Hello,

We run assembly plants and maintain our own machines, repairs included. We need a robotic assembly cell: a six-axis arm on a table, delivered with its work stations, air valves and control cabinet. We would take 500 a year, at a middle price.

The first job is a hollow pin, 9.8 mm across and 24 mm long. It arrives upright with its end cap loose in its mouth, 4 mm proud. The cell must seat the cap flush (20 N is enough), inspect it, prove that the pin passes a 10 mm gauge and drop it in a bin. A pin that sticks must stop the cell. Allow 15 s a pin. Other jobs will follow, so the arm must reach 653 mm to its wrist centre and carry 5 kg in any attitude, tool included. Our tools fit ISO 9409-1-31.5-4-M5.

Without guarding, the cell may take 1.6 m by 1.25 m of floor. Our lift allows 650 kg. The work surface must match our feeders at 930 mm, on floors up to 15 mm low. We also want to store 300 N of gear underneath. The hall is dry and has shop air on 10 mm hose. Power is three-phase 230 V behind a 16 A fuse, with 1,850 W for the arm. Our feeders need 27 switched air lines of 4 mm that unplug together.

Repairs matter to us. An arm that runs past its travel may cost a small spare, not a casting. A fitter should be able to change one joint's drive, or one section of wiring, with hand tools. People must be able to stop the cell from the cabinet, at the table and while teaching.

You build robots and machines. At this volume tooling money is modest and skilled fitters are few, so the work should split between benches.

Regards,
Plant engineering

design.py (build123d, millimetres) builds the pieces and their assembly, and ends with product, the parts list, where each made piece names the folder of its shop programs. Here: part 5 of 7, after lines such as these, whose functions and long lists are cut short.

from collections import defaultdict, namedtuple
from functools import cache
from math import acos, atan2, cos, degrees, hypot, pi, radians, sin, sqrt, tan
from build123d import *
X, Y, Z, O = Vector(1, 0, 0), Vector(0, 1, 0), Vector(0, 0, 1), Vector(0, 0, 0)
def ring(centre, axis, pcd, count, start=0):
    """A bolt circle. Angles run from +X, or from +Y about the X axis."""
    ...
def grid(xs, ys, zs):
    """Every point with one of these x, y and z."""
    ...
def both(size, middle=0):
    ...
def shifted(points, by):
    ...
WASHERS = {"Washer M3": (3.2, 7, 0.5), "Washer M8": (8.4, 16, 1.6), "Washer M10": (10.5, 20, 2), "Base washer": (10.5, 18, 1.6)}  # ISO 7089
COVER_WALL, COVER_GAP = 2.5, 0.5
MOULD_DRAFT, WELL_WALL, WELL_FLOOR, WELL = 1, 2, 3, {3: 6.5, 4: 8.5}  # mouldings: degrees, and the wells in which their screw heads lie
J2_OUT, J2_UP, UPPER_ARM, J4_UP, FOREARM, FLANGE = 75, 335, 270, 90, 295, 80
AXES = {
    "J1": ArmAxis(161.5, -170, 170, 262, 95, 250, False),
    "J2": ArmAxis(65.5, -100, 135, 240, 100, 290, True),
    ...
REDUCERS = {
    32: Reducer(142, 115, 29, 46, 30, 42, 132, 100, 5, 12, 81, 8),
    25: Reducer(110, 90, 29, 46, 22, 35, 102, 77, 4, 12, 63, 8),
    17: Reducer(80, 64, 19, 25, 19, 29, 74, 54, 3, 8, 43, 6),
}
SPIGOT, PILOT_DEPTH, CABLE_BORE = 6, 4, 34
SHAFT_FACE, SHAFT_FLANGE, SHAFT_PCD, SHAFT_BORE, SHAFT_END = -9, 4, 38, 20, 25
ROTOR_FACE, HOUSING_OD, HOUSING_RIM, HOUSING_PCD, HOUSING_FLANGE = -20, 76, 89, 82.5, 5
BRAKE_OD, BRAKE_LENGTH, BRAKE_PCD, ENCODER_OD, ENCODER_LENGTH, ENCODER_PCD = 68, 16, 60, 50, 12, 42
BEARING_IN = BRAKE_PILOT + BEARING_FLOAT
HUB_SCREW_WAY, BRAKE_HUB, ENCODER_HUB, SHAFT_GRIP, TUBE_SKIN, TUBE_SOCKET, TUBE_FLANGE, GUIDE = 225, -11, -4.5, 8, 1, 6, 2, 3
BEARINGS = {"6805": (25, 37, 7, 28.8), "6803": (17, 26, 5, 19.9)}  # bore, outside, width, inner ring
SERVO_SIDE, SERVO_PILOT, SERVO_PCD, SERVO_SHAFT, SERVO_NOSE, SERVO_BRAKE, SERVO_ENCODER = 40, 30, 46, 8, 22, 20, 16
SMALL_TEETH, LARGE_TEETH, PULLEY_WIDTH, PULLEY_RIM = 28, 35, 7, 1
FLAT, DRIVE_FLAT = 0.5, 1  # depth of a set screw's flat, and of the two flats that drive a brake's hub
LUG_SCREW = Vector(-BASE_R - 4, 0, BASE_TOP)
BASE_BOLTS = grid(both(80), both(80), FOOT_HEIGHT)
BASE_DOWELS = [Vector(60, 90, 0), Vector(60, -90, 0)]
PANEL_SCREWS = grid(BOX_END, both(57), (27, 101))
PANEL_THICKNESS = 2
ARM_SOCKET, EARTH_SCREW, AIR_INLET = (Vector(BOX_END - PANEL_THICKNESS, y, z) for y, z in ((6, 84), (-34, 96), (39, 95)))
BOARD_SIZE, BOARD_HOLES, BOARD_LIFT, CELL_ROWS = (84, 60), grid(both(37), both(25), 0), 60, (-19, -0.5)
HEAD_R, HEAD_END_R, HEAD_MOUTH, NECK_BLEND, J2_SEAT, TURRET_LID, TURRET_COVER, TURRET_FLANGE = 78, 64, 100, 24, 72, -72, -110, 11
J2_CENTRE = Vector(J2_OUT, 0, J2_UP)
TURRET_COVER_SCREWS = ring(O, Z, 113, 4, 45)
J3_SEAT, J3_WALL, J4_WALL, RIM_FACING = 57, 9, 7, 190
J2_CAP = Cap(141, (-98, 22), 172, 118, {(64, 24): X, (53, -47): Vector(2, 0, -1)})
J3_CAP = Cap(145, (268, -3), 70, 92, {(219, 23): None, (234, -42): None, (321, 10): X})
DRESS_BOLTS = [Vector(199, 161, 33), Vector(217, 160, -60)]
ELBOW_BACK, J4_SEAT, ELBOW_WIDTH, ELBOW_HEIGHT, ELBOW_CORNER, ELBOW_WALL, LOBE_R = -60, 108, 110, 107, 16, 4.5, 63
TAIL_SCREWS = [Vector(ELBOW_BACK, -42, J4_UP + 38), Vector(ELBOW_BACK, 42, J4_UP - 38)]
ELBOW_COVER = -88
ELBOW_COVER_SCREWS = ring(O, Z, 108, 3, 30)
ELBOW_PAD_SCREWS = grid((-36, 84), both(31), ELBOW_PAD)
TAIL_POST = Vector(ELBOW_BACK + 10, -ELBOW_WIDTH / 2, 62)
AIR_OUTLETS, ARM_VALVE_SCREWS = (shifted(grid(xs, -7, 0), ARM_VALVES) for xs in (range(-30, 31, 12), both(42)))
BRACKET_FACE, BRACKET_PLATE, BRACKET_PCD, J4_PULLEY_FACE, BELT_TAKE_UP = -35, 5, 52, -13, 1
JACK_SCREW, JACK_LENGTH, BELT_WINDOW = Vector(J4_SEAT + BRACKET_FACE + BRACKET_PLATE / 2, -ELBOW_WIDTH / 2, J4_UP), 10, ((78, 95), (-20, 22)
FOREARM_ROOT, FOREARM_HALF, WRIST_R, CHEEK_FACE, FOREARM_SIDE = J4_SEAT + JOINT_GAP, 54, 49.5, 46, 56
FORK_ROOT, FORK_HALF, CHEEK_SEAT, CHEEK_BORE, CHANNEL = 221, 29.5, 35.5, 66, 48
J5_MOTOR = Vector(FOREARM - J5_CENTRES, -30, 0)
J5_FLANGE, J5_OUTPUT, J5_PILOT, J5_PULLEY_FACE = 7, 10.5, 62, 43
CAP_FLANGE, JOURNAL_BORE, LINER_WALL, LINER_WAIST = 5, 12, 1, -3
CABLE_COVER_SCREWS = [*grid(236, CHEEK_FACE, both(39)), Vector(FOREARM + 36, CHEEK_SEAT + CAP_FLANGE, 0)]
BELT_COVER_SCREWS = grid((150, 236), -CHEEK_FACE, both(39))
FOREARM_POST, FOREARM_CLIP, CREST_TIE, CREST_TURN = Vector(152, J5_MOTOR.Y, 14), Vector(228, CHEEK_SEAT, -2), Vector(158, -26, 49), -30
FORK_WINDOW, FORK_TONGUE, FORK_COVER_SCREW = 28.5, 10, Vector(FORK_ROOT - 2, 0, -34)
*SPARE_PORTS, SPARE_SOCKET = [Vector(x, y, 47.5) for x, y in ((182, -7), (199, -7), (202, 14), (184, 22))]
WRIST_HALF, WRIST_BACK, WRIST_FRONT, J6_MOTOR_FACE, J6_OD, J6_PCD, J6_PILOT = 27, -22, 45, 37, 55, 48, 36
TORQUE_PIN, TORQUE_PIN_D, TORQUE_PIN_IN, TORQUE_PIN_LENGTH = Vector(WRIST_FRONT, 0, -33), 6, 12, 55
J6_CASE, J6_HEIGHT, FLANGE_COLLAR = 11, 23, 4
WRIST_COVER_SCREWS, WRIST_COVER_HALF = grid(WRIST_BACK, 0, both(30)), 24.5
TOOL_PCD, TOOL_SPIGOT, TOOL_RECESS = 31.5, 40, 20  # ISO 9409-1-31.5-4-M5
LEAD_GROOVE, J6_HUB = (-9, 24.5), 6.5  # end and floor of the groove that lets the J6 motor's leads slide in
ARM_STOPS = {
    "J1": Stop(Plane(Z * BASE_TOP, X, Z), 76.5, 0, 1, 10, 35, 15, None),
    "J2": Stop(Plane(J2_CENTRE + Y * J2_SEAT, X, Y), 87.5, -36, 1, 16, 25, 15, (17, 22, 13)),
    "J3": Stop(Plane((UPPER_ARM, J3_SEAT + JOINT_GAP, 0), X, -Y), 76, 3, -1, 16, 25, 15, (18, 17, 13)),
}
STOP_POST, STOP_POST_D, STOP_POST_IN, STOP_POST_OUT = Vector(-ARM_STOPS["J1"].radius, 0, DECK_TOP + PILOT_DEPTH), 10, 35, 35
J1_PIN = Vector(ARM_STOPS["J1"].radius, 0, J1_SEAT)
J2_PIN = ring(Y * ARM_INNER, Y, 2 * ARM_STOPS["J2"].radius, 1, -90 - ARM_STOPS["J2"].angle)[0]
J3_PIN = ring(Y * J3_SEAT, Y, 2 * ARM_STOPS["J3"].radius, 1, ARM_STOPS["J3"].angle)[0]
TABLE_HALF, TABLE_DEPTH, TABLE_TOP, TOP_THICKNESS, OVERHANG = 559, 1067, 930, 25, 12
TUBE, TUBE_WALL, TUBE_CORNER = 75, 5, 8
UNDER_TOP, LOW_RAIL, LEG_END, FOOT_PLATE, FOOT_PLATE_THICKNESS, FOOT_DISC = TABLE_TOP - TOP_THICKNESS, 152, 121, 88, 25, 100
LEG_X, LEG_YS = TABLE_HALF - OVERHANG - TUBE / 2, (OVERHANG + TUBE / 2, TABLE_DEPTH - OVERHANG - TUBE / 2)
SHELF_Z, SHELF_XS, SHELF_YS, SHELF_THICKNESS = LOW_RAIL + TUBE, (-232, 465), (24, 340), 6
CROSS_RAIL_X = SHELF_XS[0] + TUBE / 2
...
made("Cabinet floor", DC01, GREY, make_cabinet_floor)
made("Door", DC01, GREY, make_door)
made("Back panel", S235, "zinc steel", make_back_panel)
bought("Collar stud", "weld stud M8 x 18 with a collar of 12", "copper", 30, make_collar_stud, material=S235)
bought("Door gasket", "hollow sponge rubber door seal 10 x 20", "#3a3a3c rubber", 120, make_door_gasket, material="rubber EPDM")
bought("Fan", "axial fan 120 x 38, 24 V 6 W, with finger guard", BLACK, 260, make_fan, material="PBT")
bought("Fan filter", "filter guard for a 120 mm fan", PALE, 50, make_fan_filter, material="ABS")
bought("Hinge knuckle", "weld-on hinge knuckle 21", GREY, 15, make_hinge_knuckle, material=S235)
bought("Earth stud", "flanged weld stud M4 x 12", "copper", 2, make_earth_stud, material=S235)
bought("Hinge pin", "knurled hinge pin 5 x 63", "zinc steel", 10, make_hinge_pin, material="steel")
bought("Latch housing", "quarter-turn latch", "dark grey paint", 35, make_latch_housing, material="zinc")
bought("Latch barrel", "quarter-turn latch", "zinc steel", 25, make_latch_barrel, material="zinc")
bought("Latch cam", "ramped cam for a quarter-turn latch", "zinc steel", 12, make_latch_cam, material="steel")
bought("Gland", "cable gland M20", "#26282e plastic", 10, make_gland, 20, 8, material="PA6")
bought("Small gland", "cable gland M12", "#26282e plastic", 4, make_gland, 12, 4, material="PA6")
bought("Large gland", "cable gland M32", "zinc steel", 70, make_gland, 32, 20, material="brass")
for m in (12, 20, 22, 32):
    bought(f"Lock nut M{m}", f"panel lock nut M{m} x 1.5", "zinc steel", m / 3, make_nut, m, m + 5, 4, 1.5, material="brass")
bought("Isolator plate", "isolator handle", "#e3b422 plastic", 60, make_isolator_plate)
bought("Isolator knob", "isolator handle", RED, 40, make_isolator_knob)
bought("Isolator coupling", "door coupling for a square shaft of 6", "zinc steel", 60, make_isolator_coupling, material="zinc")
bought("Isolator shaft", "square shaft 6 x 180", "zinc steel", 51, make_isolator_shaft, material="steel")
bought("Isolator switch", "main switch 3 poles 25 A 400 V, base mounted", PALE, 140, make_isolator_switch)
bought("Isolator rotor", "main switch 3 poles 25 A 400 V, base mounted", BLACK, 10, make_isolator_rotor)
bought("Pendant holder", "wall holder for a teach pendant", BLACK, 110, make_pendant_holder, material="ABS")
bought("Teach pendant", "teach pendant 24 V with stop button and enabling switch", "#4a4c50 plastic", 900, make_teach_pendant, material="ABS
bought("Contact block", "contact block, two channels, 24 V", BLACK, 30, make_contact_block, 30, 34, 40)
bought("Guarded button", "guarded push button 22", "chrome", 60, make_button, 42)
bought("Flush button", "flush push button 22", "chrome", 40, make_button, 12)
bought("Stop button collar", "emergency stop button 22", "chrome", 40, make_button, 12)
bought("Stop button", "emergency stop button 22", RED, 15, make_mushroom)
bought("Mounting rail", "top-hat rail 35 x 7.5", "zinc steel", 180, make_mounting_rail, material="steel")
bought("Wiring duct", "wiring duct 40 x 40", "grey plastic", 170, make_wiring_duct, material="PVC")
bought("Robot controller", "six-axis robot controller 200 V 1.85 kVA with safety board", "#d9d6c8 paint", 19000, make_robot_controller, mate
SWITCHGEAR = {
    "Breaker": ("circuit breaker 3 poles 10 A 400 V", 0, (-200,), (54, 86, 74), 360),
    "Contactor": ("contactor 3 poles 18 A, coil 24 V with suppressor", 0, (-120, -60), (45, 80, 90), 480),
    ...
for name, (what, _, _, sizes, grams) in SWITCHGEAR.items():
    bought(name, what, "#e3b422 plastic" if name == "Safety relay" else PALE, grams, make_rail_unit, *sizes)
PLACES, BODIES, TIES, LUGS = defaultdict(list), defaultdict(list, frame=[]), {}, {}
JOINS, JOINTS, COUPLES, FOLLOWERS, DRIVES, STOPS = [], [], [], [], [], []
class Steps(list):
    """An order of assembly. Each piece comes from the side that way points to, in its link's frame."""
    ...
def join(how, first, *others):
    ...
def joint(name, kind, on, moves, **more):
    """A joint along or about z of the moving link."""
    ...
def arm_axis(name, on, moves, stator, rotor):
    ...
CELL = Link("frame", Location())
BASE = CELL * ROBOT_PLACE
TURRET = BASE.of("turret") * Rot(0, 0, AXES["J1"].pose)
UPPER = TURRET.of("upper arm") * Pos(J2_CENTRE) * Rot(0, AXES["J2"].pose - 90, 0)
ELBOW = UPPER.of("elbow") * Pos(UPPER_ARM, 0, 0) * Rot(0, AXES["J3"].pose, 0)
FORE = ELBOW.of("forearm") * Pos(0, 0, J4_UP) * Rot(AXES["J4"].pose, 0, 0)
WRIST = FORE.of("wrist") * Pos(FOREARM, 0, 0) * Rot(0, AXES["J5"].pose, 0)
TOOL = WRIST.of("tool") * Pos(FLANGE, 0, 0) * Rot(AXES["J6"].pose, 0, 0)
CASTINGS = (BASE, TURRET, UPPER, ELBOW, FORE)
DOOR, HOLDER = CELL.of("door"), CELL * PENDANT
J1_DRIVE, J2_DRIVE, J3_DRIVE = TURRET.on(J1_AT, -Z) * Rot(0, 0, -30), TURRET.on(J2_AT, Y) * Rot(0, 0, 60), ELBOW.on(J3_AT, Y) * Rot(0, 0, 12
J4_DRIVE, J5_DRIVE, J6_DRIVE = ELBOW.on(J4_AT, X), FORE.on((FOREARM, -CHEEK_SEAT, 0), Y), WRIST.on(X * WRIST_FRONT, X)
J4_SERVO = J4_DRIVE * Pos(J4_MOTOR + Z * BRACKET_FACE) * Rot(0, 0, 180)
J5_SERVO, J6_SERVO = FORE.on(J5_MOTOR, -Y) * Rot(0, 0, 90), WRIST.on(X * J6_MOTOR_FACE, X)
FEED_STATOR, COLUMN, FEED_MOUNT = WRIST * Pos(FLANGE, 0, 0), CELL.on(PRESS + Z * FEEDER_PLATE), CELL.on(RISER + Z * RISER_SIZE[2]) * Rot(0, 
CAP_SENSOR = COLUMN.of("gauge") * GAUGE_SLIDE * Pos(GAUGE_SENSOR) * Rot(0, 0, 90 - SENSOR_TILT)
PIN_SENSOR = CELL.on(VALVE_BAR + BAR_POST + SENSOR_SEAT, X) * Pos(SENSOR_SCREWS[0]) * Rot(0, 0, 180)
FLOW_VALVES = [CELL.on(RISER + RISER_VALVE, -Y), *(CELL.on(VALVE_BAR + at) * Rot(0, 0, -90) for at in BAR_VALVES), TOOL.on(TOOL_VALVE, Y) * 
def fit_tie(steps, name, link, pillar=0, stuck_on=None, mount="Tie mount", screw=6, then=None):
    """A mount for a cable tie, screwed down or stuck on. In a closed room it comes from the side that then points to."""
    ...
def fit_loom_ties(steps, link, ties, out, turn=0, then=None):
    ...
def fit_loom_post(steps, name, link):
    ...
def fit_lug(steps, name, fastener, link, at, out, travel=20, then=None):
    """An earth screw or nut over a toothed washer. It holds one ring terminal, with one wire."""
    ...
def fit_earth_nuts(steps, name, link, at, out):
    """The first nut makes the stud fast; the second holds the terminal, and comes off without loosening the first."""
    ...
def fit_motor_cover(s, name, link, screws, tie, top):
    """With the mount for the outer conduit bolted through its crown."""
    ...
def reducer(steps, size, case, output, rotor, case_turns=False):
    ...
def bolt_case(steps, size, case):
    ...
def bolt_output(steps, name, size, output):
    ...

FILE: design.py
def cartridge(into, name, size, watts, case, output):
    """Reducer, frameless motor, brake and encoder of a main axis: built on the bench, then bolted into their link."""
    s, spin = Steps(), case.of(f"{name} rotor") * Rot(0, 0, HUB_SCREW_WAY)
    back, back_spin = (link * Pos(0, 0, motor_back(watts)) for link in (case, spin))
    tail, seat, on_flat = Pos(0, 0, -BRAKE_LENGTH), Pos(0, 0, BEARING_IN), X * (SHAFT_END / 2 - DRIVE_FLAT + 4)
    case_turns = name != "J2"
    gears = reducer(s, size, case, output, spin, case_turns)
    magnets, wound = Steps(), Steps()
    shaft, rotor = magnets.put(f"Rotor shaft {watts} W", spin), magnets.put(f"Rotor {watts} W", spin, -Z)
    s.group(f"{name} magnets", magnets, case.way(-Z))
    s.screws(spin, 3, SHAFT_GRIP + SHAFT_FLANGE, ring(Z * (SHAFT_FACE + SHAFT_GRIP), Z, SHAFT_PCD, 4), Z)
    housing, stator = wound.put(f"Motor housing {watts} W", case), wound.put(f"Stator {watts} W", case)
    s.group(f"{name} stator", wound, case.way(-Z))
    s.screws(case, 3, 10, housing_screws(-SPIGOT - HOUSING_FLANGE), -Z)
    inner, outer = s.step([(back_spin * seat).add("Rotor bearing inner ring"), (back * seat).add("Rotor bearing outer ring")], case.way(-Z))
    if AXES[name].brake:
        s.step([back.add("Brake"), back_spin.add("Brake disc")], case.way(-Z))
        s.each("Hub screw", back_spin, [on_flat + Z * BRAKE_HUB], X, 30)
    else:
        s.put("Encoder spacer", back, -Z)
    s.screws(back, 3, 25, brake_screws(-BRAKE_LENGTH), -Z)
    s.step([(back * tail).add("Encoder"), (back_spin * tail).add("Encoder disc")], case.way(-Z))
    s.put("Tube guide", back * tail * Pos(0, 0, -ENCODER_LENGTH), -Z)
    s.screws(back * tail, 3, 20, encoder_screws(-ENCODER_LENGTH - GUIDE), -Z)
    s.each("Hub screw", back_spin * tail, [on_flat + Z * ENCODER_HUB], X, 30)
    fit_tie(s, name, back * Pos(brake_post(-BRAKE_LENGTH)) * Rot(0, 0, 120) * Rot(180, 0, 0), 25 if name == "J3" else 40)
    join("glue", shaft, rotor)  # retaining compound
    join("glue", housing, stator)
    join("press", shaft, inner)
    into.group(f"{name} drive", s, case.way(Z))
    bolt_case(into, size, case)
    joint(spin.body, "hinge", case, spin)
    COUPLES.append({"follows": spin.body, "drive": name, "ratio": -101 if case_turns else 101, "between": gears, "unit": True})
    return stator, rotor


def servo(steps, name, watts, link, turn=0):
    spin = link.of(f"{name} rotor") * Rot(0, 0, turn)
    joint(spin.body, "hinge", link, spin)
    parts = [(spin if part == "rotor" else link).add(f"Servo {part} {watts} W") for part in ("stator", "rotor", "brake", "encoder")]
    return steps.step(parts, link.way(-Z))[:2]


def fit_buffers(steps, name, link, casting):
    _, thickness, height = ARM_STOPS[name].buffer
    pads = [(link * place * Pos(0, -hand * thickness / 2, -0.5 - height / 2)).add(f"Stop buffer {name}") for place, hand in buffer_seats(name)]
    join("glue", casting, *steps.step(pads, link.way(ARM_STOPS[name].face.z_dir), 40))


def fit_stop_pin(steps, name, link, at, out, casting):
    pin = steps.put(f"Stop pin {name}", link.on(at - out * ARM_STOPS[name].pin_in, out), Z, 60)
    join("press", casting, pin)
    join("glue", casting, pin)  # retaining compound


def fit_on_flat(steps, name, link, shaft, screw_z, way):
    wheel = steps.put(name, link, way, 40)
    steps.each("Set screw", link, [Vector(shaft / 2 - FLAT + 5, 0, screw_z)], X, 12)
    return wheel


def belt_stage(name, case, ratio, gears, wheels):
    joint(f"{name} input", "hinge", case, case.of(f"{name} input"))
    COUPLES.append({"follows": f"{name} input", "drive": name, "ratio": ratio, "between": gears, "unit": True})
    COUPLES.append({"follows": f"{name} rotor", "drive": f"{name} input", "between": wheels, "belt": f"{name} belt-1"})

def build_elbow():
    s, gearing, motor, flip = Steps(), Steps(), Steps(), Rot(180, 0, 0)
    fit_stop_pin(s, "J3", ELBOW, J3_PIN, Y, s.put("Elbow", ELBOW))
    arm_axis("J3", UPPER, ELBOW.on(J3_AT, Y), *cartridge(s, "J3", 25, 200, J3_DRIVE, UPPER.on(ARM_HUBS[1][1], Y)))
    spin = J4_DRIVE.of("J4 input")
    gears = reducer(gearing, 17, J4_DRIVE, FORE.on(X * J4_SEAT, X), spin)
    large = fit_on_flat(gearing, "Hollow pulley", spin * Pos(0, 0, J4_PULLEY_FACE) * flip, REDUCERS[17].shaft, -3, Z)
    s.group("J4 reducer", gearing, J4_DRIVE.way(Z))
    bolt_case(s, 17, J4_DRIVE)
    motor.put("J4 motor bracket", J4_DRIVE)
    arm_axis("J4", ELBOW, FORE.on(X * J4_SEAT, X), *servo(motor, "J4", 80, J4_SERVO))
    motor.screws(J4_SERVO, 3, 10, ring(Z * BRACKET_PLATE, Z, SERVO_PCD, 4, 45), Z)
    small = fit_on_flat(motor, "Small pulley", J4_SERVO.of("J4 rotor") * Pos(0, 0, SERVO_NOSE - PULLEY_WIDTH), SERVO_SHAFT, PULLEY_WIDTH / 2, Z)
    motor.put("J4 belt", J4_DRIVE * Pos(0, 0, J4_PULLEY_FACE - PULLEY_WIDTH) * Rot(0, 0, 45), Z, 40)
    s.group("J4 motor", motor, J4_DRIVE.way(-Z))  # the small pulley's rim pushes the slack belt onto the open end of the hollow pulley
    s.screws(J4_DRIVE, 3, 35, bracket_legs(BRACKET_FACE), -Z, washer="Washer M3")
    s.each("Jack screw", ELBOW, [JACK_SCREW], -Y, 20)
    belt_stage("J4", J4_DRIVE, 81, gears, [small, large])
    return s


def build_wrist():
    s = Steps()
    housing = s.put("Wrist housing", WRIST)
    stator, rotor = servo(s, "J6", 50, J6_SERVO)
    s.screws(J6_SERVO, 3, 8, ring(Z * 3, Z, SERVO_PCD, 4, 45), Z)
    output = TOOL.on(X * (WRIST_FRONT - FLANGE), X)
    generator = fit_on_flat(s, "J6 wave generator", J6_DRIVE.of("J6 rotor"), SERVO_SHAFT, J6_HUB, Z)
    gears = [generator, *s.step([J6_DRIVE.add("J6 reducer case"), output.add("J6 reducer output")], J6_DRIVE.way(Z))]
    s.screws(J6_DRIVE, 3, 12, ring(Z * 7.5, Z, J6_PCD, 6, 30), Z)
    s.put("Tool flange", TOOL.on(O, X))
    s.screws(output, 3, 10, ring(Z * (J6_HEIGHT + FLANGE_COLLAR), Z, J6_PCD, 6), Z)
    pin = s.put("Torque pin", WRIST.on(TORQUE_PIN - X * TORQUE_PIN_IN, X), Z, 60)
    join("press", housing, pin)
    join("glue", housing, pin)  # retaining compound
    s.put("Wrist cover", WRIST, -X)
    s.screws(WRIST, 3, 8, shifted(WRIST_COVER_SCREWS, X * -WELL_FLOOR), -X, True)
    arm_axis("J6", WRIST, output, stator, rotor)
    COUPLES.append({"follows": "J6 rotor", "drive": "J6", "ratio": -50, "between": gears[::2], "unit": True})
    return s


def fit_wrist(s):
    s.group("wrist", build_wrist(), FORE.way(X))
    spin, pulley_z = J5_DRIVE.of("J5 input"), J5_PULLEY_FACE + PULLEY_RIM
    gearing = Steps()
    gears = gearing.step([spin.add("J5 wave generator"), J5_DRIVE.add("J5 reducer case"), WRIST.on(Y * -CHEEK_SEAT, Y).add("J5 reducer output")], J5_DRIVE.way(Z))
    driven = fit_on_flat(gearing, "Small pulley", spin * Pos(0, 0, CHEEK_SEAT - pulley_z) * Rot(180, 0, 0), SERVO_SHAFT, PULLEY_WIDTH / 2, Z)
    s.group("J5 reducer", gearing, FORE.way(-Y))
    s.screws(J5_DRIVE, 3, 12, ring(Z * -J5_FLANGE, Z, REDUCERS[17].case_pcd, 8), -Z)
    s.screws(WRIST, 3, 25, j5_output_screws(J5_OUTPUT - CHEEK_SEAT + 20), Y)
    journal, cap, seat = Steps(), FORE.on((FOREARM, CHEEK_SEAT, 0), Y), Y * (WRIST_HALF - BEARINGS["6803"][2])
    carrier = journal.put("Journal cap", cap)
    inner, _ = journal.step([FORE.on(seat + X * FOREARM, Y).add("Wrist bearing inner ring"), WRIST.on(seat, Y).add("Wrist bearing outer ring")], WRIST.way(-Y))
    join("press", carrier, inner)
    join("glue", carrier, journal.put("Journal liner", cap))
    s.group("journal", journal, cap.way(Z), 100)
    s.screws(cap, 3, 10, ring(Z * CAP_FLANGE, Z, REDUCERS[17].case_pcd, 4, 45), Z)
    arm_axis("J5", FORE, WRIST.on(O, Y), *servo(s, "J5", 80, J5_SERVO, -90))  # its flat looks along the belt, between the spans
    s.screws(J5_SERVO, 3, 10, ring(Z * (CHEEK_SEAT + J5_MOTOR.Y), Z, SERVO_PCD, 4, 45), Z)
    s.put("J5 belt", FORE.on((J5_MOTOR.X, -pulley_z, 0), -Y), Z, 40)
    wheel = J5_SERVO.of("J5 rotor") * Rot(0, 0, -90) * Pos(0, 0, pulley_z + PULLEY_WIDTH + J5_MOTOR.Y) * Rot(180, 0, 0)
    driver = fit_on_flat(s, "Small pulley", wheel, SERVO_SHAFT, PULLEY_WIDTH / 2, -Z)
    belt_stage("J5", J5_DRIVE, 101, gears[::2], [driver, driven])


def build_connector_panel():
    s, inside = Steps(), X * PANEL_THICKNESS
    s.put("Connector panel", BASE, -X)
    s.each("Arm socket", BASE, [ARM_SOCKET], -X)
    s.each("Lock nut M32", BASE, [ARM_SOCKET + inside], X)
    s.each("Air inlet", BASE, [AIR_INLET], -X)
    s.each("Lock nut M12", BASE, [AIR_INLET + inside], X)
    fit_lug(s, "Connector panel", "Earth screw", BASE, EARTH_SCREW + inside, X, 60)
    fit_lug(s, "outer earth", "Earth nut", BASE, EARTH_SCREW, -X, 60)
    board = Steps()
    board.put("Backup board", BASE * BOARD_PLACE)
    board.each("Pillar 60", BASE * BOARD_PLACE, BOARD_HOLES, -Z)
    board.each("Nut M3", BASE * BOARD_PLACE, shifted(BOARD_HOLES, Z * 1.6), Z)
    s.group("backup board", board, BASE.way(X))
    s.screws(BASE, 3, 8, shifted(BOARD_PILLARS, -inside), -X, True)
    return s


def build_arm():
    s, turret = Steps(), Steps()
    join("glue", s.put("Base", BASE), s.put("Stop post", BASE.on(STOP_POST - Z * STOP_POST_IN)))  # removable retaining compound
    s.screws(BASE, 4, 8, [LUG_SCREW], Z)
    fit_buffers(turret, "J2", TURRET, turret.put("Turret", TURRET))
    fit_stop_pin(turret, "J1", TURRET, J1_PIN, -Z, "Turret-1")
    waist, shoulder = BASE.on(J1_AT, -Z), UPPER.on(ARM_HUBS[0][1], Y)
    arm_axis("J1", BASE, TURRET.on(J1_AT), *cartridge(turret, "J1", 32, 400, J1_DRIVE, waist))
    arm_axis("J2", TURRET, shoulder, *cartridge(turret, "J2", 32, 400, J2_DRIVE, shoulder))
    s.group("turret", turret, Z)
    bolt_output(s, "J1", 32, waist)
    upper = Steps()
    fit_buffers(upper, "J3", UPPER, upper.put("Upper arm", UPPER))
    fit_stop_pin(upper, "J2", UPPER, J2_PIN, -Y, "Upper arm-1")
    s.group("upper arm", upper, UPPER.way(Y))
    bolt_output(s, "J2", 32, shoulder)
    s.group("elbow", build_elbow(), ELBOW.way(-Y))
    bolt_output(s, "J3", 25, UPPER.on(ARM_HUBS[1][1], Y))
    s.put("Forearm", FORE, X)
    bolt_output(s, "J4", 17, FORE.on(X * J4_SEAT, X))
    s.put("Fork cover", FORE, X)
    s.screws(FORE, 3, 6, [FORK_COVER_SCREW + X * COVER_WALL], X, True)
    s.each("Spare fitting", FORE, SPARE_PORTS, Z, 20)
    s.each("Blanking cap", FORE, [SPARE_SOCKET], Z, 20)
    fit_wrist(s)
    for link, (name, (at, out, _)) in zip(CASTINGS, BONDS.items()):
        fit_lug(s, name, "Bond screw", link, at, out, 10)
    fit_tie(s, "base", BASE.on(BASE_POST, -Z) * Rot(0, 0, -90), 60)
    for name, at, turn, pillar in zip(("shoulder", "upper", "elbow"), ARM_POSTS, (0, 180, 0), (0, 0, 25)):
        fit_tie(s, name, UPPER.on(at, Y) * Rot(0, 0, turn), pillar)
    fit_tie(s, "tail", ELBOW.on(TAIL_POST + Y * ELBOW_WALL, Y), 60, then=X * -80)
    fit_tie(s, "forearm", FORE.on(FOREARM_POST, Y) * Rot(0, 0, -90), 60)
    fit_tie(s, "cheek", FORE.on(FOREARM_CLIP, Y))
    valves = Steps()
    valves.put("Block plate", ELBOW)
    valves.put("Arm valves", ELBOW, -Z)
    valves.screws(ELBOW, 3, 10, shifted(ARM_VALVE_SCREWS, Z * BLOCK_PLATE), Z, True)
    s.group("arm valves", valves, ELBOW.way(Z))
    s.screws(ELBOW, 4, 12, shifted(ELBOW_PAD_SCREWS, Z * BLOCK_PLATE), Z)
    s.group("connector panel", build_connector_panel(), BASE.way(-X))
    s.screws(BASE, 4, 8, shifted(PANEL_SCREWS, X * -PANEL_THICKNESS), -X, True)
    fit_motor_cover(s, "J2 motor cover", TURRET.on(J2_CENTRE + Y * TURRET_LID, -Y), TURRET_COVER_SCREWS, "hip", TURRET.on(J2_CENTRE + Y * TURRET_COVER, -Y) * Rot(0, 0, 60))
    fit_motor_cover(s, "J3 motor cover", ELBOW.on(Y * -J3_SEAT, -Y), ELBOW_COVER_SCREWS, "lobe", ELBOW.on(Y * ELBOW_COVER, -Y) * Rot(0, 0, -60))
    for name, cap in (("J2 cover", J2_CAP), ("J3 cover", J3_CAP)):
        s.put(name, UPPER, Y)
        s.screws(UPPER, 3, 8, cap_screws(cap, WELL_FLOOR), Y, True)
    s.screws(UPPER, 8, 10, DRESS_BOLTS, Y, True)
    s.put("J4 cover", ELBOW, -X)
    s.screws(ELBOW, 4, 10, shifted(TAIL_SCREWS, X * -WELL_FLOOR), -X)
    for name, points, out in (("Cable cover", CABLE_COVER_SCREWS, Y), ("Belt cover", BELT_COVER_SCREWS, -Y)):
        s.put(name, FORE, out)
        for p in points:
            s.screws(FORE, 3, 8 if abs(p.Y) == CHEEK_FACE else 12, [Vector(p.X, (CHEEK_FACE + WELL_FLOOR) * out.Y, p.Z)], out, True)
    fit_block(s, ELBOW.on(ELBOW_BLOCK))
    fit_loom_post(s, "plate", ELBOW.on(PLATE_TIE))
    fit_tie(s, "crest", FORE.on(CREST_TIE) * Rot(0, 0, CREST_TURN), mount="Steel tie mount")
    return s


def fit_block(s, link):
    s.mount("Distribution block", link, 4, 20, BLOCK_SCREWS, BLOCK_GRIP, 40)
    s.each("Sensor plug", link, shifted(BLOCK_PORTS, Z * BLOCK_HEIGHT), Z, 20)


def barrel_of(mount):
    return mount.on((0, CLAMP_SIZE[1] / 2, CLAMP_AXIS), Y)


def fit_pusher(s, name, link):
    """An air cylinder in its mount, drawn with the rod out."""
    unit, barrel = Steps(), barrel_of(link)
    moving = barrel.of(name)
    unit.put("Cylinder mount", link)
    *pair, _ = unit.step([barrel.add("Air cylinder"), moving.add("Piston rod"), barrel.add("Switch band")], barrel.way(Z))
    unit.each("Nose nut", barrel, [Z * -CLAMP_SIZE[1]], -Z)
    unit.put("Pusher", moving, -Z)
    s.group(name, unit, link.way(Z), 100)
    s.screws(link, 4, 35, shifted(CLAMP_SCREWS, Z * CLAMP_SIZE[2]), Z)
    air_slide(name, link, moving, PEN_STROKE, pair, 70)


def air_slide(name, on, moves, stroke, pair, newtons, speed=100):
    joint(name, "slide", on, moves, range=[0, stroke])
    DRIVES.append({"joint": name, "by": pair, "rated": newtons, "peak": newtons, "speed": speed})
    STOPS.extend({"joint": name, "at": end, "between": pair} for end in (0, stroke))


def put_slide(s, name, link, table, head, stroke, way):
    pair = s.step([link.add(table), link.of(name).add(head)], link.way(Z))
    air_slide(name, link, link.of(name).on(SLIDE_RODS[0], way), stroke, pair, 29)


def fit_ram(s, link):
    unit, punch = Steps(), link.of("press ram").on(PUNCH_AT, -Y)
    put_slide(unit, "press ram", link, "Slide table", "Slide head", SLIDE_STROKE, -Y)
    unit.mount("Press punch", punch, 3, 8, [O], PUNCH_GRIP)
    s.group("press ram", unit, link.way(Z))
    s.screws(link, 4, 30, shifted(SLIDE_SCREWS, Z * 22), Z)


def fit_gauge(s):
    s.put("Front plate", COLUMN, -Y)
    s.screws(COLUMN, 4, 16, shifted(FRONT_SCREWS, Y * -FRONT_PLATE), -Y)
    s.mount("Regulator", COLUMN.on(REGULATOR, -Y), 4, 30, REGULATOR_SCREWS, 15)
    unit, link = Steps(), COLUMN * GAUGE_SLIDE
    put_slide(unit, "gauge", link, "Slide table", "Slide head", SLIDE_STROKE, -Y)
    unit.mount("Spot sensor", CAP_SENSOR, 3, 16, [O], 10)
    s.group("gauge", unit, link.way(Z))
    s.screws(link, 4, 30, shifted(SLIDE_SCREWS, Z * 22), Z)


def fit_flow_valve(s, link):
    s.step([link.add("Flow valve"), link.add("Flow valve knob")], link.way(Z), 100)


def fit_on_stud(s, name, link):
    s.put("Stud", link * Pos(0, 0, 12.5))
    s.put(name, link)


def fit_teach_block(s, link):
    unit = Steps()
    unit.put("Teach block", link)
    fit_on_stud(unit, "Teach pin", link.on(TEACH_PIN))
    unit.mount("Camera target", link.on(TARGET, -Y), 3, 8, TARGET_SCREWS, TARGET_SIZE[2])
    s.group("teach block", unit, Z)
    s.screws(link * Rot(0, 0, -90), 6, 30, shifted(POST_SCREWS, Z * 20), Z)


def fit_nest(s, link):
    s.mount("Nest", link, 6, 30, POST_SCREWS, 10)
    s.each("Ball plunger", link, [Vector(-POCKET / 2 - 0.2, 0, NEST_PLUNGER.Z)], -X, 30)
    s.each("Nest sensor", link, [Vector(-POCKET / 2 - 1, 0, NEST_EYE.Z)], -X, 30)
    s.each("Nut M4", link, [NEST_EYE], -X, 30)


def fit_shuttle(s, link):
    unit, moving = Steps(), link.of("shuttle")
    pair = unit.step([link.add("Shuttle"), moving.add("Shuttle head")], Z)
    unit.put("Press anvil", moving, X)
    unit.screws(moving, 4, 30, shifted(ANVIL_SCREWS, X * 23), X)
    s.group("shuttle", unit, Z)
    s.screws(link, 4, 20, shifted(SHUTTLE_SCREWS, Z * 12), Z)
    air_slide("shuttle", link, moving.on(SHUTTLE_RODS[0], X), SHUTTLE_STROKE, pair, 39, 300)


def fit_turnover(s, link):
    shaft = link.of("turnover")
    pair = s.step([link.add("Rotary actuator"), shaft.add("Rotary shaft")], link.way(Z))
    s.screws(link, 4, 16, shifted(ROTARY_SCREWS, Z * 8), Z)
    head = shaft * Pos(0, 0, ROTARY_FACE + 1)
    fit_on_flat(s, "Turnover head", head, ROTARY_SHAFT, HEAD_HUB / 2, Z)
    s.each("Ball plunger", head, [Vector(POCKET / 2 + 0.2, 0, HEAD_HOLE)], X, 15)
    joint("turnover", "hinge", link, shaft, range=[0, 180])
    DRIVES.append({"joint": "turnover", "by": pair, "rated": 0.15, "peak": 0.15, "speed": 600})


def fit_gripper(s):
    hand, grip = Steps(), TOOL.on(GRIPPER, X)
    jaws = [(grip * Pos(0, JAW_Y) * Rot(0, turn, 0)).of(name) for name, turn in (("left jaw", 0), ("right jaw", 180))]
    body, *slides = hand.step([grip.add("Gripper body"), *(jaw.add("Gripper jaw") for jaw in jaws)], grip.way(Z))
    for jaw, slide in zip(jaws, slides):
        hand.put("Finger", jaw, X, 30)
        hand.screws(jaw, 3, 8, grid(9.5 + JAW_STROKE, (-4.5, -10.5), 0), X, True)
        air_slide(jaw.body, grip, jaw.on(Y * 4, -X), JAW_STROKE, [body, slide], 30)
    hand.each("Speed controller", grip, GRIPPER_PORTS, X, 20)
    hand.put("Gripper holder", TOOL)
    hand.screws(grip, 4, 16, shifted(GRIPPER_SCREWS, Y * HOLDER_PLATE), Y)
    s.group("gripper", hand, TOOL.way(-Z))
    s.screws(TOOL, 4, 20, shifted(HOLDER_BOLTS, Z * -HOLDER_PLATE), -Z)


def fit_side_bracket(s):
    unit = Steps()
    unit.put("Side bracket", TOOL, -Y)
    unit.put("Exhaust valve", TOOL.on(EXHAUST_VALVE, Y))
    fit_flow_valve(unit, FLOW_VALVES[-1])
    unit.mount("Height sensor", TOOL.on(HEIGHT_SENSOR, Y), 3, 20, SENSOR_SCREWS, SENSOR_DEPTH)
    s.group("side bracket", unit, TOOL.way(-Y))
    s.screws(TOOL, 4, 16, shifted(BRACKET_SCREWS, Y * -SIDE_BRACKET), -Y)


def build_tool():
    s = Steps()
    join("press", s.put("Tool plate", TOOL, X), s.put("Tool diamond pin", TOOL.on((FEED_THROUGH + 6, 0, TOOL_PCD / 2), -X) * Rot(0, 0, 90)))
    fit_gripper(s)
    stripper, slide = Steps(), TOOL.on(TOOL_SLIDE, X)
    put_slide(stripper, "stripper", slide, "Stripper slide", "Stripper head", STRIPPER_STROKE, Y)
    stripper.put("Stripper plate", slide.of("stripper"), X)
    stripper.screws(slide.of("stripper"), 4, 12, shifted(BLADE_SCREWS, X * 6), X)
    s.group("stripper", stripper, slide.way(Z))
    s.screws(slide, 4, 30, shifted(SLIDE_SCREWS, Z * 22), Z)
    fit_pusher(s, "tool pusher", TOOL.on(TOOL_PUSHER, X))
    camera = TOOL.on(CAMERA, X)
    s.step([camera.add(name) for name in ("Camera", "Lens hood", "Lamp housing")], camera.way(Z))
    s.screws(camera, 3, 12, shifted(CAMERA_SCREWS, Z * -6), -Z)
    fit_side_bracket(s)
    for name, (at, out) in TOOL_TIES.items():
        fit_loom_ties(s, TOOL, {name: at}, out, -90)
    return s


def fit_tool(s):
    unit = Steps()
    unit.step([TOOL.add("Feed-through rotor"), FEED_STATOR.add("Feed-through stator")], TOOL.way(X))
    fit_loom_ties(unit, FEED_STATOR, {"wrist": FEED_TIE}, Z, FEED_TIE_TURN)
    s.group("feed-through", unit, TOOL.way(X))
    s.group("tool", build_tool(), TOOL.way(X))
    s.screws(TOOL, 5, 45, ring(X * TOOL_SCREW_SEAT, X, TOOL_PCD, 4, 45), X)


def build_frame():
    """MIG welded, then painted."""
    s, low, high, middle = Steps(), LOW_RAIL + TUBE / 2, UNDER_TOP - TUBE / 2, TABLE_DEPTH / 2
    (front, rear), at = LEG_YS, lambda *p: CELL * Pos(*p)
    right = [s.put(name, at(LEG_X, y), X) for name, y in zip(("Loom leg", "Leg"), LEG_YS)]
    sides = [s.put("Side rail", at(LEG_X, middle, z), X) for z in (low, high)]
    rails = [s.put(name, at(0, y, z), -X) for name, y, z in (("Front rail", front, low), ("Rear rail", rear, low), ("Long rail", front, high), ("Long rail", rear, high))]
    left = [s.put("Leg", at(-LEG_X, y), -X) for y in LEG_YS]
    top_left = s.put("Side rail", at(-LEG_X, middle, high))
    for k in (0, 1):
        join("weld", right[k], *sides, *rails[k::2])
        join("weld", left[k], top_left, *rails[k::2])
    join("weld", s.put("Cross rail", at(CROSS_RAIL_X, middle, low), -Z), *rails[:2])
    for leg, foot in zip(left + right, grid(both(LEG_X), LEG_YS, LEG_END)):
        join("weld", leg, s.put("Foot plate", at(foot), -Z))
    join("weld", sides[0], *(s.put("Cabinet support", at(0, y, low - TUBE), -Z) for y in SUPPORT_YS))
    for pad in TOP_PADS:
        join("weld", sides[1] if pad.X > 0 else top_left, s.put("Top pad", at(pad)))
    for pad in CABINET_PADS:
        join("weld", sides[pad.Z > SHELF_Z], s.put("Cabinet pad", CELL.on(pad, X)))
    return s


def build_table(s):
    s.group("frame", build_frame(), Z)
    for foot in grid(both(LEG_X), LEG_YS, 0):
        unit = Steps()
        name = unit.put("Levelling foot", CELL.on(foot))
        unit.put("Foot lock nut", CELL.on(foot + Z * (LEG_END - FOOT_PLATE_THICKNESS - 10)))
        s.group(name.lower().replace("-", " "), unit, -Z, 80)
    s.put("Shelf", CELL, path=[Z * 20, Y * -400])
    s.screws(CELL, 5, 12, shifted(SHELF_SCREWS, Z * SHELF_THICKNESS), Z, True)
    for k, at in enumerate(COIL_TIES):
        fit_tie(s, f"coil{k}", CELL.on(at), stuck_on="Shelf-1")
    s.put("Air panel", CELL, Y)
    s.screws(CELL, 5, 10, shifted(AIR_PANEL_SCREWS, Z * SHEET), Z, True)
    s.mount("Air unit", CELL.on(AIR_UNIT, -Y), 4, 12, AIR_UNIT_SCREWS, 8)
    fit_loom_ties(s, CELL, {"rise": AIR_TIE}, -Y)
    fit_loom_ties(s, CELL * Pos(LEG_X, LEG_YS[0]), LEG_TIES, Y, -90)
    fit_loom_ties(s, CELL * Pos(0, LEG_YS[0], UNDER_TOP - TUBE / 2), {"under": RAIL_TIE}, Y, -90, X * 150)
    join("glue", s.put("Table top", CELL), *s.each("Table grommet", CELL, TABLE_HOLES[1:], Z))
    for name, at in (("frame", FRAME_EARTH), ("top", TOP_EARTH)):
        fit_lug(s, name, "Bond screw", CELL, at, -Z, 10, Vector(-300, -1000, -600))
    s.screws(CELL, 10, 30, shifted(TOP_PADS, Z * -PAD_THICKNESS), -Z, then=Vector(0, -1000, -550), washer="Washer M10")
    s.put("Valve panel", CELL, path=[Z * -100, Y * -400])
    s.screws(CELL, 6, 12, shifted(VALVE_PANEL_SCREWS, Z * -SHEET), -Z, True, Vector(0, 1000, -200))
    for k, at in enumerate(MANIFOLDS):
        link = CELL.on(at, -Y)
        parts = s.step([link.add(name) for name in ("Manifold", "Valve stack", "Port strip", "Spacer regulator" if k else "Silencer")], -Y, 300)
        s.screws(link, 4, 12, shifted(MANIFOLD_SCREWS, Z * 8), Z)
        join("press", parts[0], s.put("Multipole plug", link.on((0, -100, 33), -Y), Z, 40))  # plugged in and held by two jack screws
    s.mount("Air header", CELL.on(HEADER, -Y), 4, 25, HEADER_SCREWS, 21, 300)
    fit_loom_ties(s, CELL, FRONT_TIES, -Y)
    fit_loom_ties(s, CELL, BACK_TIES, Y)
    fit_loom_ties(s, CELL, UNDER_TIES, -Z, -90)
    s.put("Hose coupling", CELL.on(HOSE_COUPLING, -Z), path=[Z * -120, Y * 400])
    s.screws(CELL.on(HOSE_COUPLING), 4, 12, shifted(HOSE_COUPLING_SCREWS, Z * -4), -Z, then=Vector(0, 1000, -700))
    holder = s.put("Bin holder", CELL.on(BIN), path=[Z * -120, X * -400])
    s.screws(CELL.on(BIN), 4, 8, shifted(BIN_SCREWS, Z * -2), -Z, True, Vector(-1000, 0, -600))
    join("rests", s.put("Parts bin", CELL.on(BIN), path=[X * -110, Z * -120, X * -400]), holder)


def fit_stop_button(s, link, panel):
    s.step([link.add("Stop button collar"), link.add("Stop button")], link.way(Z))
    s.put("Contact block", link * Pos(0, 0, -panel), -Z)

def build_stations(s):
    stand, link = Steps(), CELL * STAND_PLACE
    foot, column = stand.put("Stand plate", link), stand.put("Stand tube", link)
    join("weld", column, foot, stand.put("Stand plate", link * Pos(0, 0, STAND_HEIGHT - STAND_PLATE)))
    stand.screws(link, 4, 6, STAND_FACE_SCREWS, -Y, True)
    s.group("stand", stand, Z)
    s.screws(CELL, 8, 35, shifted(STAND_BOLTS, Z * -TOP_THICKNESS), -Z, then=Vector(0, 1000, -200))
    for name, place in POST_PLACES.items():
        post, link = Steps(), CELL * place
        post.put("Post foot", link)
        post.put("Post", link * Pos(0, 0, POST_FOOT))
        post.screws(link, 6, 16, shifted(POST_SCREWS, Z * 6.5), -Z)
        s.group(name, post, Z)
        s.screws(link, 6, 20, shifted(POST_FOOT_SCREWS, Z * POST_FOOT), Z)
    nest, box, teach = (CELL.on(at + Z * (POST_FOOT + POST_SIZE[2])) for at in (*POSTS, TEACH_POST))
    fit_teach_block(s, teach)
    s.put("Nest shim", nest)
    fit_nest(s, nest * Pos(0, 0, NEST_SHIM))
    lid = Steps()
    s.mount("Stop box", box, 6, 16, POST_SCREWS, 4)
    lid.put("Stop box lid", box)
    fit_stop_button(lid, box * Pos(0, 0, 62), 2)
    s.group("stop button", lid, Z)
    s.screws(box, 3, 20, shifted(STOP_LID_SCREWS, Z * 12), Z)

    s.mount("Feeder plate", CELL.on(FEEDER), 6, 20, FEEDER_SCREWS, FEEDER_PLATE)
    s.mount("Feed track", CELL.on(TRACK), 4, 12, TRACK_SCREWS, 5)
    s.mount("Feeder riser", CELL.on(RISER), 4, 12, RISER_SCREWS, 5)
    fit_flow_valve(s, FLOW_VALVES[0])
    fit_pusher(s, "feed pusher", FEED_MOUNT)

    valves, bar = Steps(), CELL.on(VALVE_BAR)
    valves.put("Valve bar", bar)
    for link in FLOW_VALVES[1:3]:
        fit_flow_valve(valves, link)
    fit_on_stud(valves, "Sensor post", bar.on(BAR_POST))
    valves.mount("Spot sensor", PIN_SENSOR, 3, 16, [O], 10)
    s.group("valve bar", valves, Z)
    s.screws(bar, 6, 30, shifted(BAR_SCREWS, Z * BAR_GRIP), Z, well=BAR_SECTION[1] - BAR_GRIP)

    press, plate = Steps(), CELL.on(PRESS)
    press.put("Press plate", plate)
    press.put("Press column", COLUMN)
    press.screws(plate, 6, 16, grid(0, both(14), 7), -Z)
    fit_shuttle(press, COLUMN.on(ANVIL))
    fit_ram(press, COLUMN * COLUMN_SLIDE)
    fit_turnover(press, COLUMN.on(COLUMN_ROTARY, X))
    fit_on_stud(press, "Sensor post", COLUMN.on(SENSOR_POST_AT))
    press.mount("Photo sensor", COLUMN.on(SENSOR_POST_AT + SENSOR_SEAT, X), 3, 20, SENSOR_SCREWS, SENSOR_DEPTH)
    fit_gauge(press)
    s.group("press station", press, Z)
    s.screws(plate, 6, 20, shifted(PRESS_SCREWS, Z * FEEDER_PLATE), Z)

    foot = CELL.on(TOWER)
    lamps = [(foot * Pos(0, 0, 28) * Rot(0, TOWER_LEAN, 0) * Pos(0, 0, 300 + 40 * k)).add(f"{lamp} lamp") for k, lamp in enumerate(("Green", "Amber", "Red"))]
    s.step([foot.add("Tower foot"), *lamps], Z)
    s.screws(foot, 4, 12, shifted(TOWER_SCREWS, Z * 5), Z)
    join("glue", s.mount("Duct post", CELL.on(DUCT_POST), 4, 12, DUCT_SCREWS, 5), s.put("Duct ring", CELL.on(DUCT_POST)))
    island = s.mount("Valve island", CELL.on(ISLAND), 4, 30, ISLAND_SCREWS, 22)
    join("press", island, s.put("Multipole plug", CELL.on(ISLAND + Vector(8, 52, 60)) * Rot(0, 0, 90)))  # held by two jack screws
    fit_block(s, CELL.on(TABLE_BLOCK))
    for name, (at, turn) in TABLE_TIES.items():
        fit_loom_ties(s, CELL, {name: at}, Z, turn)
    fit_loom_post(s, "bend", CELL.on(CABLE_POST) * Rot(0, 0, CABLE_POST_TURN))
    s.screws(CELL, 6, 20, [SPARE_SCREW + Z * 10], Z)


def fit_gland(s, name, m, points, out):
    s.each(name, CELL, points, out)
    s.each(f"Lock nut M{m}", CELL, shifted(points, out * -SKIN), -out, 40, Vector(600, sum(CABINET_YS) / 2 - points[0].Y, 0))


def build_back_panel():
    s = Steps()
    join("press", s.put("Back panel", CELL, X), *s.each("Clinch nut", CELL.on(CONTROLLER, X), shifted(CONTROLLER_SCREWS, Z * -BACK_PANEL), -Z))
    for k, at in enumerate(RAILS):
        row, link = Steps(), CELL.on(at, X)
        bar = row.put("Mounting rail", link)
        for x, name in sorted((x, name) for name, (_, number, xs, _, _) in SWITCHGEAR.items() if number == k for x in xs):
            join("snap", bar, row.put(name, link * Pos(x, 0, 0)))
        s.group(f"rail {k + 1}", row, X)
        s.screws(link, 4, 6, shifted(RAIL_SCREWS, Z), Z, True)
    s.put("Wiring duct", CELL.on(DUCT, X))
    s.screws(CELL.on(DUCT, X), 4, 6, shifted(RAIL_SCREWS, Z * 2), Z, True)
    s.each("Earth screw", CELL, [PANEL_EARTH - X * BACK_PANEL], -X)
    fit_earth_nuts(s, "back panel", CELL, PANEL_EARTH, X)
    switch = CELL.on(MAIN_SWITCH, X)
    rotor = switch.of("main switch")
    pair = s.step([switch.add("Isolator switch"), rotor.add("Isolator rotor")], X)
    s.screws(switch, 4, 8, shifted(SWITCH_SCREWS, Z * 4), Z)
    s.put("Isolator shaft", rotor)
    s.each("Set screw", rotor, [Vector(SWITCH_SHAFT / 2 + 5, 0, SWITCH_SIZE[2] + 4)], X, 12)
    joint("main switch", "hinge", CELL, rotor.on(Z * SWITCH_SIZE[2], -Z), holds_by=pair)  # by the switch's own snap action
    s.put("Robot controller", CELL.on(CONTROLLER, X))
    s.screws(CELL.on(CONTROLLER, X), 6, 12, shifted(CONTROLLER_SCREWS, Z * 3), Z, True)
    return s


def build_cabinet():
    """The shell is TIG welded, then powder coated."""
    s = Steps()
    shell = s.put("Cabinet shell", CELL)
    join("weld", shell, *s.each("Collar stud", CELL, shifted(PANEL_STUDS, X * -BACK_PANEL), X, 300))
    join("weld", shell, s.put("Cabinet floor", CELL, -Z), s.put("Cabinet roof", CELL))
    join("weld", shell, *s.step([CELL.on(at + Z * z).add("Hinge knuckle") for at in HINGES for z in (-KNUCKLE, KNUCKLE + 0.5)], -Y))
    fit_gland(s, "Gland", 20, SIDE_GLANDS, -Y)
    fit_gland(s, "Large gland", 32, [MAINS_GLAND], Z)
    fit_gland(s, "Large gland", 32, [ARM_GLAND], -X)
    fit_gland(s, "Gland", 20, [VALVE_GLAND], -X)
    fit_gland(s, "Gland", 20, [GUARD_GLAND, PENDANT_GLAND], Y)
    fit_gland(s, "Small gland", 12, [CAMERA_GLAND], Y)
    s.put("Pendant holder", HOLDER)
    s.screws(HOLDER, 4, 10, shifted(HOLDER_SCREWS, Z * 3), Z, True)
    s.each("Nut M4", HOLDER, shifted(HOLDER_SCREWS, Z * -SKIN), -Z, 60, X * -400)
    for name, at in SHELL_EARTHS.items():  # on spots that are masked for the coating
        fit_lug(s, name, "Earth screw", CELL, at + X * SKIN, X, 20, Vector(600, 300, 0))
        if name == "shell":
            fit_lug(s, "shell seat", "Earth nut", CELL, at, -X, 60)
        else:
            fit_earth_nuts(s, f"{name} outside", CELL, at, -X)
    for at, depth in zip(VENTS, (FAN_DEPTH, 0)):  # the fan blows in below, and the air leaves above
        vent = CELL.on(at, Y)
        s.put("Fan filter", vent)
        if depth:
            s.put("Fan", vent * Pos(0, 0, -SKIN), path=[Y * -100, X * 400])
        s.screws(vent, 4, 12 + depth, shifted(FAN_SCREWS, Z * 6), Z)
        s.each("Nut M4", vent, shifted(FAN_SCREWS, Z * (-SKIN - depth)), -Z, 60, X * 400)
    for k, (x, y, angle) in enumerate(ROOF_TIES):
        fit_tie(s, f"roof{k}", CELL * Pos(x, y, CABINET_ZS[1]) * Rot(0, 0, angle), stuck_on="Cabinet roof-1")
    fit_tie(s, "wall", CELL.on((760, CABINET_YS[0] + SKIN, 900), Y) * Rot(0, 0, 90), stuck_on=shell)
    return s


def build_door():
    s = Steps()
    door = s.put("Door", DOOR, X)
    join("weld", door, *s.step([(DOOR.on(at) * Rot(0, 180, 0)).add("Hinge knuckle") for at in HINGES], -Y))
    join("weld", door, s.put("Earth stud", DOOR.on(DOOR_EARTH, -X)))
    fit_lug(s, "door", "Earth nut", DOOR, DOOR_EARTH - X * 2, -X, 60)
    join("glue", door, s.put("Door gasket", DOOR, -X))
    for name, at in zip(("lower latch", "upper latch"), LATCHES):
        link = DOOR.on(at, X)
        pair = s.step([link.add("Latch housing"), link.of(name).add("Latch barrel")], X)
        s.each("Lock nut M22", link, [Z * -SKIN], -Z)
        s.put("Latch cam", link.of(name), -Z)
        s.screws(link.of(name), 4, 8, [Z * (LATCH_REACH - 3)], -Z, True)
        joint(name, "hinge", DOOR, link.of(name), range=[0, 90], holds_by=pair)  # by the latch's own spring washer
    handle = DOOR.on(ISOLATOR, X)
    knob = handle.of("isolator")
    fork = knob * Pos(0, 0, -KNOB_NECK - 0.3)
    pair = s.step([handle.add("Isolator plate"), knob.add("Isolator knob")], X)
    s.each("Lock nut M22", handle, [Z * -SKIN], -Z)
    coupling = s.put("Isolator coupling", fork, -Z)
    s.each("Set screw", fork, [Vector(KNOB_SQUARE / 2 + 5, 0, -4.5)], X, 12)
    joint("isolator", "hinge", DOOR, knob.on(O, -Z), range=[0, 90], holds_by=pair)  # by the handle's own detent
    STOPS.extend({"joint": "isolator", "at": end, "between": pair} for end in (0, 90))
    FOLLOWERS.append({"joint": "main switch", "between": ["Isolator shaft-1", coupling], "pushed": True})
    for name, at, turn in zip(("Guarded button", "Flush button", "Guarded button"), BUTTONS, (180, 0, 0)):
        s.put(name, DOOR.on(at, X) * Rot(0, 0, turn))
        s.put("Contact block", DOOR.on(at - X * SKIN, X), -Z)
    fit_stop_button(s, DOOR.on(BUTTONS[-1], X), SKIN)
    fit_tie(s, "hinge", DOOR.on((DOOR_FACE - SKIN, 355, 705), -X), stuck_on=door)
    for k, at in enumerate(BUTTONS):
        fit_tie(s, f"door{k}", DOOR.on((DOOR_FACE - SKIN, at.Y - 30, 770), -X), stuck_on=door)
    joint("door", "hinge", CELL, DOOR.on(HINGES[0], -Z), range=[0, 180], after={"lower latch": 90, "upper latch": 90}, holds_by="hand")
    STOPS.append({"joint": "door", "at": 180, "between": ["Hinge knuckle-5", "Cabinet shell-1"]})
    return s


def build_cell():
    s = Steps()
    build_table(s)
    build_stations(s)
    for name, at in zip(("Base dowel", "Base diamond pin"), on_robot(BASE_DOWELS)):
        join("press", "Table top-1", s.put(name, CELL.on(at - Z * 8)))  # m6 and p6 in H7: tapped in, and kept between two blind holes
    s.group("arm", build_arm(), Z, 400)
    for bolt in BASE_BOLTS:
        s.screws(BASE, 10, 30, [bolt], Z, then=Vector(bolt.X, bolt.Y * 6, 200), washer="Base washer")  # 30 N m
    s.put("Arm plug", BASE.on(ARM_SOCKET, -X), Z, 25)
    fit_tool(s)
    s.group("cabinet", build_cabinet(), X, 400)
    s.screws(CELL, 8, 16, shifted(FLOOR_SCREWS, Z * SKIN), Z, then=Vector(300, 0, 150), washer="Washer M8")
    s.each("Nut M8", CELL, shifted(FLOOR_SCREWS, Z * -TUBE_WALL), -Z, 15, X * 300)
    s.screws(CELL, 8, 16, shifted(CABINET_PADS, X * SKIN), X, washer="Washer M8")
    s.group("back panel", build_back_panel(), X, 400)
    s.each("Washer M8", CELL, PANEL_STUDS, X)
    s.each("Nut M8", CELL, shifted(PANEL_STUDS, X * WASHERS["Washer M8"][2]), X)
    join("rests", s.put("Teach pendant", HOLDER, path=[Z * 72, Y * 200]), "Pendant holder-1")
    s.append({"group": "door", "steps": build_door()})
    s.step(["@door"], X, turn={"at": Vector(CABINET_XS[1] - SKIN, CABINET_YS[1] - LIP, 0), "axis": Z, "angle": 1}, path=[Y * -16, X * 200])
    for k, pin in enumerate(s.each("Hinge pin", CELL, shifted(HINGES, Z * (1.5 * KNUCKLE + 0.5)), Z, 100)):
        join("press", f"Hinge knuckle-{2 * k + 2}", pin)  # knurled under its head
    return s


def copies(name):
    maker, sizes = MAKERS[name]
    TAPPED.clear()
    shape = maker(*sizes)
    if TAPPED:
        PIECES[name]["threads"] = list(TAPPED)
    return [place * shape for place in PLACES[name]]


# ================================================================ Wiring
# 230 V, 3 phases, 6 A, from a 16 A fuse on site: roof gland > isolator > 10 A breaker, in 4 mm2; breaker > two contactors in series >
# the robot controller's drives; breaker > power supply and the controller's own control supply. The isolator stands on the back panel:
# no mains wire crosses the hinge. Back panel, shell, frame and top each have an earth wire of 4 mm2 from a block of their own, door and
# 0 V rail one of 1.5 mm2. In the arm each motor has its own earth core from the socket, and each casting a spur from a spliced earth line.
# 24 V, 11.4 A with everything on, from the 15 A power supply, through five 4 A channels of the protector: 2 A for safety relay, contactors,
# sensors and fan; 1.6 A for logic and vision controllers and lamps; and as SAFE24, over a contact each, 3.2, 1.8 and 2.8 A for the valves.
# The 18 sensors, two buttons and the relay's state go to the input card; the output cards switch 38 valves, dump valve and three lamps.
# The stop buttons of door, table and pendant lie in the safety relay's two channels. It opens the controller's stop inputs at once, and
# the drives brake; it takes SAFE24 from the valves' outputs, and the air is let out; after 0.5 s it drops both contactors.
# The guard's switch has two channels of its own: they open the controller's protective stop and SAFE24, and the arm then moves only from
# the pendant, slowly, with its enabling switch held. The flush button resets the relay, through the mirror contacts of both contactors;
# the air comes back only with the next start, when the logic controller opens the soft-start valve.
# From the robot controller, by the arm cable and the arm harness: three phases to each motor (2.6 A at J1 and J2, 1.6 A at J3, up to
# 0.9 A at J4 to J6); 24 V 0.3 A to each of the five brakes, which the pendant frees one at a time without drive power; and 5 V 0.5 A,
# sensed at the backup board, with the screened serial line to the six encoders.
# Air: shop air > air unit, set to 3.9 bar > header > valve island > press station; header > three manifolds > feed pusher and hose coupling;
# air unit > the arm's inlet > the arm valves > feed-through > tool. Valve ports without a hose are plugged; the plugs are left out

# Free length of each run, by the end or hold that it leads to
CUT_LIST = {
    "Arm harness": {"J1": 385, "socket": 300, "earth": 295, "inlet": 365, "line": 185, "bus": 200, "bond1": 130, "motor1": 100, "encoder1": 105,
        "encoder2": 130, "J2": 49, "shoulder": 445, "bond2": 40, "splice2": 55, "motor2": 95, "brake2": 85, "splice3": 55, "power34": 80,
        "power56": 95, "brakes": 95, "coils": 85, "serial": 75, "union": 100, "bond3": 40},
    "Wrist lead": {"motor": 220, "power": 70, "encoder": 90},
    "Tool loom": {"plug1": 125, "plug2": 125, "plug3": 100, "plug4": 100, "plug5": 80, "plug6": 80, "plug7": 60, "plug8": 94, "crest": 530,
        "outlet1": 155, "outlet2": 140, "outlet3": 130, "outlet4": 125, "outlet5": 110, "outlet6": 95, "inline": 170, "wrist": 335, "signals": 50,
        "video": 49, "inlet1": 47, "inlet2": 45, "inlet3": 47, "inlet4": 46, "inlet5": 45, "inlet6": 46},
    "Station loom": {"plug1": 121, "plug2": 135, "plug3": 141, "plug4": 155, "plug5": 162, "plug6": 176, "plug7": 184, "plug8": 198, "fan": 100,
        "hoses": 220, "eye": 325, "stroke": 205, "turn": 165, "cap": 170, "pin": 170, "gutter": 185, "regulator": 110, "ram": 190, "rotary0": 215,
        "rotary1": 225, "shuttle0": 140, "shuttle1": 110, "gauge0": 270, "gauge1": 275, "switches": 420, "shuttle": 165, "nest": 385,
        "regulator port": 100, "ram port": 100, "rotary0 port": 100, "rotary1 port": 100, "shuttle0 port": 100, "shuttle1 port": 100,
        "gauge0 port": 100, "gauge1 port": 105},
    "Cell loom": {"socket1": 455, "socket2": 510, "socket3": 485, "socket4": 540, "socket5": 590, "socket6": 645, "socket7": 695, "socket8": 750,
        "valves3": 288, "behind2": 180, "valves2": 288, "valves1": 440, "before1": 180, "header": 200, "island": 419, "air": 274, "middle": 314,
        "block": 236, "stop": 1953, "hip": 960, "lobe": 830, "elbow": 310, "camera gland": 385, "vision": 405, "inline": 220, "gland1": 675,
        "riser": 165, "gland2": 655, "gland3": 725, "gland4": 710, "gland5": 695, "gland6": 680, "gland7": 670, "gland8": 665, "under": 245,
        "behind3": 290, "side": 500, "over": 73, "before3": 220, "port31": 205, "port32": 200, "port33": 180, "port34": 165, "port35": 155,
        "port36": 140, "port37": 125, "port38": 115, "port39": 100, "before2": 165, "line1": 390, "left": 180, "far": 265, "tower": 465,
        "supply3": 240, "supply2": 245, "port22": 210, "port23": 195, "port24": 180, "port25": 170, "port26": 155, "port27": 145, "port28": 135,
        "port29": 115, "supply1": 245, "port11": 220, "port12": 210, "port13": 195, "port14": 185, "port15": 175, "port16": 155, "port17": 145,
        "port18": 135, "port19": 115, "header1": 280, "header2": 240, "header3": 200, "header4": 170, "port21": 220, "rear hole": 280, "rear": 510,
        "feed0": 220, "feed1": 220, "line2": 175, "line": 135, "front": 240, "back": 405},
    "Air supply": {"main": 160, "branch": 155, "main1": 755, "spur": 795, "inlet": 305, "main2": 415, "header": 390, "arm": 215},
    "Shop air": {"main": 195},
    "Dump valve cable": {"valve": 815, "row": 505},
    "Arm cable": {"controller": 224, "coil0": 960, "coil1": 810, "coil2": 935, "roof0": 1620, "roof1": 580, "bend": 505, "arm": 177},
    "Mains cable": {"supply": 765, "terminals": 305},

    "Cabinet wiring": {"hinge": 295, "door earth": 90, "door0": 215, "switch0": 70, "door1": 70, "switch1": 70, "door2": 70, "switch2": 70,
        "door3": 70, "switch3": 70, "duct -220": 315, "breaker": 90, "duct -180": 40, "controller": 440, "safety": 450, "duct -140": 40, "row": 85,
        "duct -90": 52, "k1": 95, "duct -45": 45, "k2": 90, "relay": 80, "duct 0": 47, "contacts": 70, "duct 80": 85, "supply": 70, "logic": 95,
        "duct 135": 57, "vision": 80, "inputs": 75, "duct 180": 47, "outputs": 75, "isolator": 110, "earth": 185, "fan": 660, "shell": 290,
        "top stud": 255, "frame stud": 225, "protector": 105, "mains": 115, "earths": 105, "bonds": 110, "coils": 80},
    "Guard cable": {"relay": 690, "guard": 235},
    "Pendant cable": {"controller": 480, "pendant": 2340},
    "Robot link": {"far": 200},
    "Vision link": {"far": 275},
    "Elbow harness": {"J3": 325, "motor3": 95, "brake3": 80, "motor4": 160, "valves": 160, "air": 195, "elbow": 238, "bond4": 42, "encoder3": 115,
        "encoder4": 145, "power34": 45, "power56": 55, "brakes": 55, "coils": 55, "serial": 51, "union": 61, "power5": 135, "power6": 165,
        "data": 155, "ground": 205, "splice4": 41},
    "Forearm harness": {"forearm": 430, "motor5": 70, "bond5": 110, "encoder5": 47, "motor6": 155, "encoder6": 125, "power5": 50, "power6": 50,
        "data": 60, "ground": 55},
    "Frame earth strap": {"far": 225},
    "Top earth strap": {"far": 275},
    "Gripper loom": {"tool side": 135, "gripper0": 90, "gripper1": 105, "jaws": 95, "outlet0": 145, "outlet1": 160, "rotor": 125},
    "Tool cables": {"rotor": 11, "switches": 130, "stroke": 95, "camera": 80, "height": 120},
    "Stripper down hose": {"far": 270},
    "Stripper up hose": {"far": 130},
    "Ram hose": {"far": 145},
    "Shuttle out hose": {"far": 265},
    "Shuttle back hose": {"far": 330},
    "Feed pusher hose": {"far": 125},
    "Flow valve hose": {"far": 59},
    "Exhaust valve hose": {"far": 130},
    "Pusher down hose": {"far": 175},
    "Pusher up hose": {"far": 170},
    "Card cable 1": {"card": 260},
    "Card cable 2": {"card": 360},
    "Card cable 3": {"card": 465},
}


Port = namedtuple("Port", "link copy at out")


class Harness(dict):
    def __init__(self, name, after=None):
        super().__init__(name=name, ends={}, holds={}, runs=[], wires=[], cables=[], **({"after": after} if after else {}))

    def end(self, key, link, on, by, at, out, row=None, **more):
        self["ends"][key] = {"by": by, "at": link.point(at), "out": link.way(out), **({"on": on} if on else {}), **({"row": link.way(row)} if row else {}), **more}

    def port(self, key, port):
        self.end(key, port.link, port.copy, "fitting", port.at, port.out)

    def cluster(self, key, link, on, by, at, out, count, pitch, **more):
        """Wires that leave side by side in a round bunch."""
        face = link.on(at, out)
        pattern = sorted((Vector(i + j / 2, j * sqrt(0.75)) * pitch for i in range(-4, 5) for j in range(-4, 5)), key=lambda v: round(v.length, 3))
        self.end(key, link, on, by, at, out, pins={str(k + 1): face.point(p) for k, p in enumerate(pattern[:count])}, **more)

    def hold(self, key, link, at, along, **by):
        self["holds"][key] = {**by, "at": link.point(at), "along": link.way(along)}

    def tie(self, key, d):
        mount, link = TIES[key]
        self.hold(key, link, TIE_BRIDGE + Z * d / 2, X, tie=mount)

    def run(self, start, end, *points, on=CELL, **more):
        self["runs"].append({"via": [start, CUT_LIST.get(self["name"], {}).get(end, 0), *(on.point(p) for p in points), end], **more})

    def chain(self, net, pins, wire, amps):
        self["wires"] += [[net, a, b, wire, amps] for a, b in zip(pins, pins[1:])]

    def lug(self, key, name, way):
        copy, link, at, axis = LUGS[name]
        self.end(key, link, copy, "ring M4", at, way, axis)

    def cable(self, kind, d, a, b, nets=(), amps=0.1, loads=0):
        """Where loads are given, their current comes back through the 0 V cores."""
        common = round(loads * amps / nets.count("0V"), 2) if loads else amps
        cores = [[net, str(pin), str(pin), "green-yellow" if net == "PE" else "black", common if net == "0V" else amps] for pin, net in enumerate(nets, 1)]
        self["cables"].append({"kind": kind, "d": d, "from": a, "to": b, **({"cores": cores} if cores else {"amps": amps})})

    def hose(self, d, a, b, colour="black"):
        self["cables"].append({"kind": f"{colour} PU hose {d}", "d": d, "from": a, "to": b})


ARM_WIRE = "AWG{} PTFE flex {} 600 V"
PHASE_WIRES = (("U", "red"), ("V", "white"), ("W", "black"))
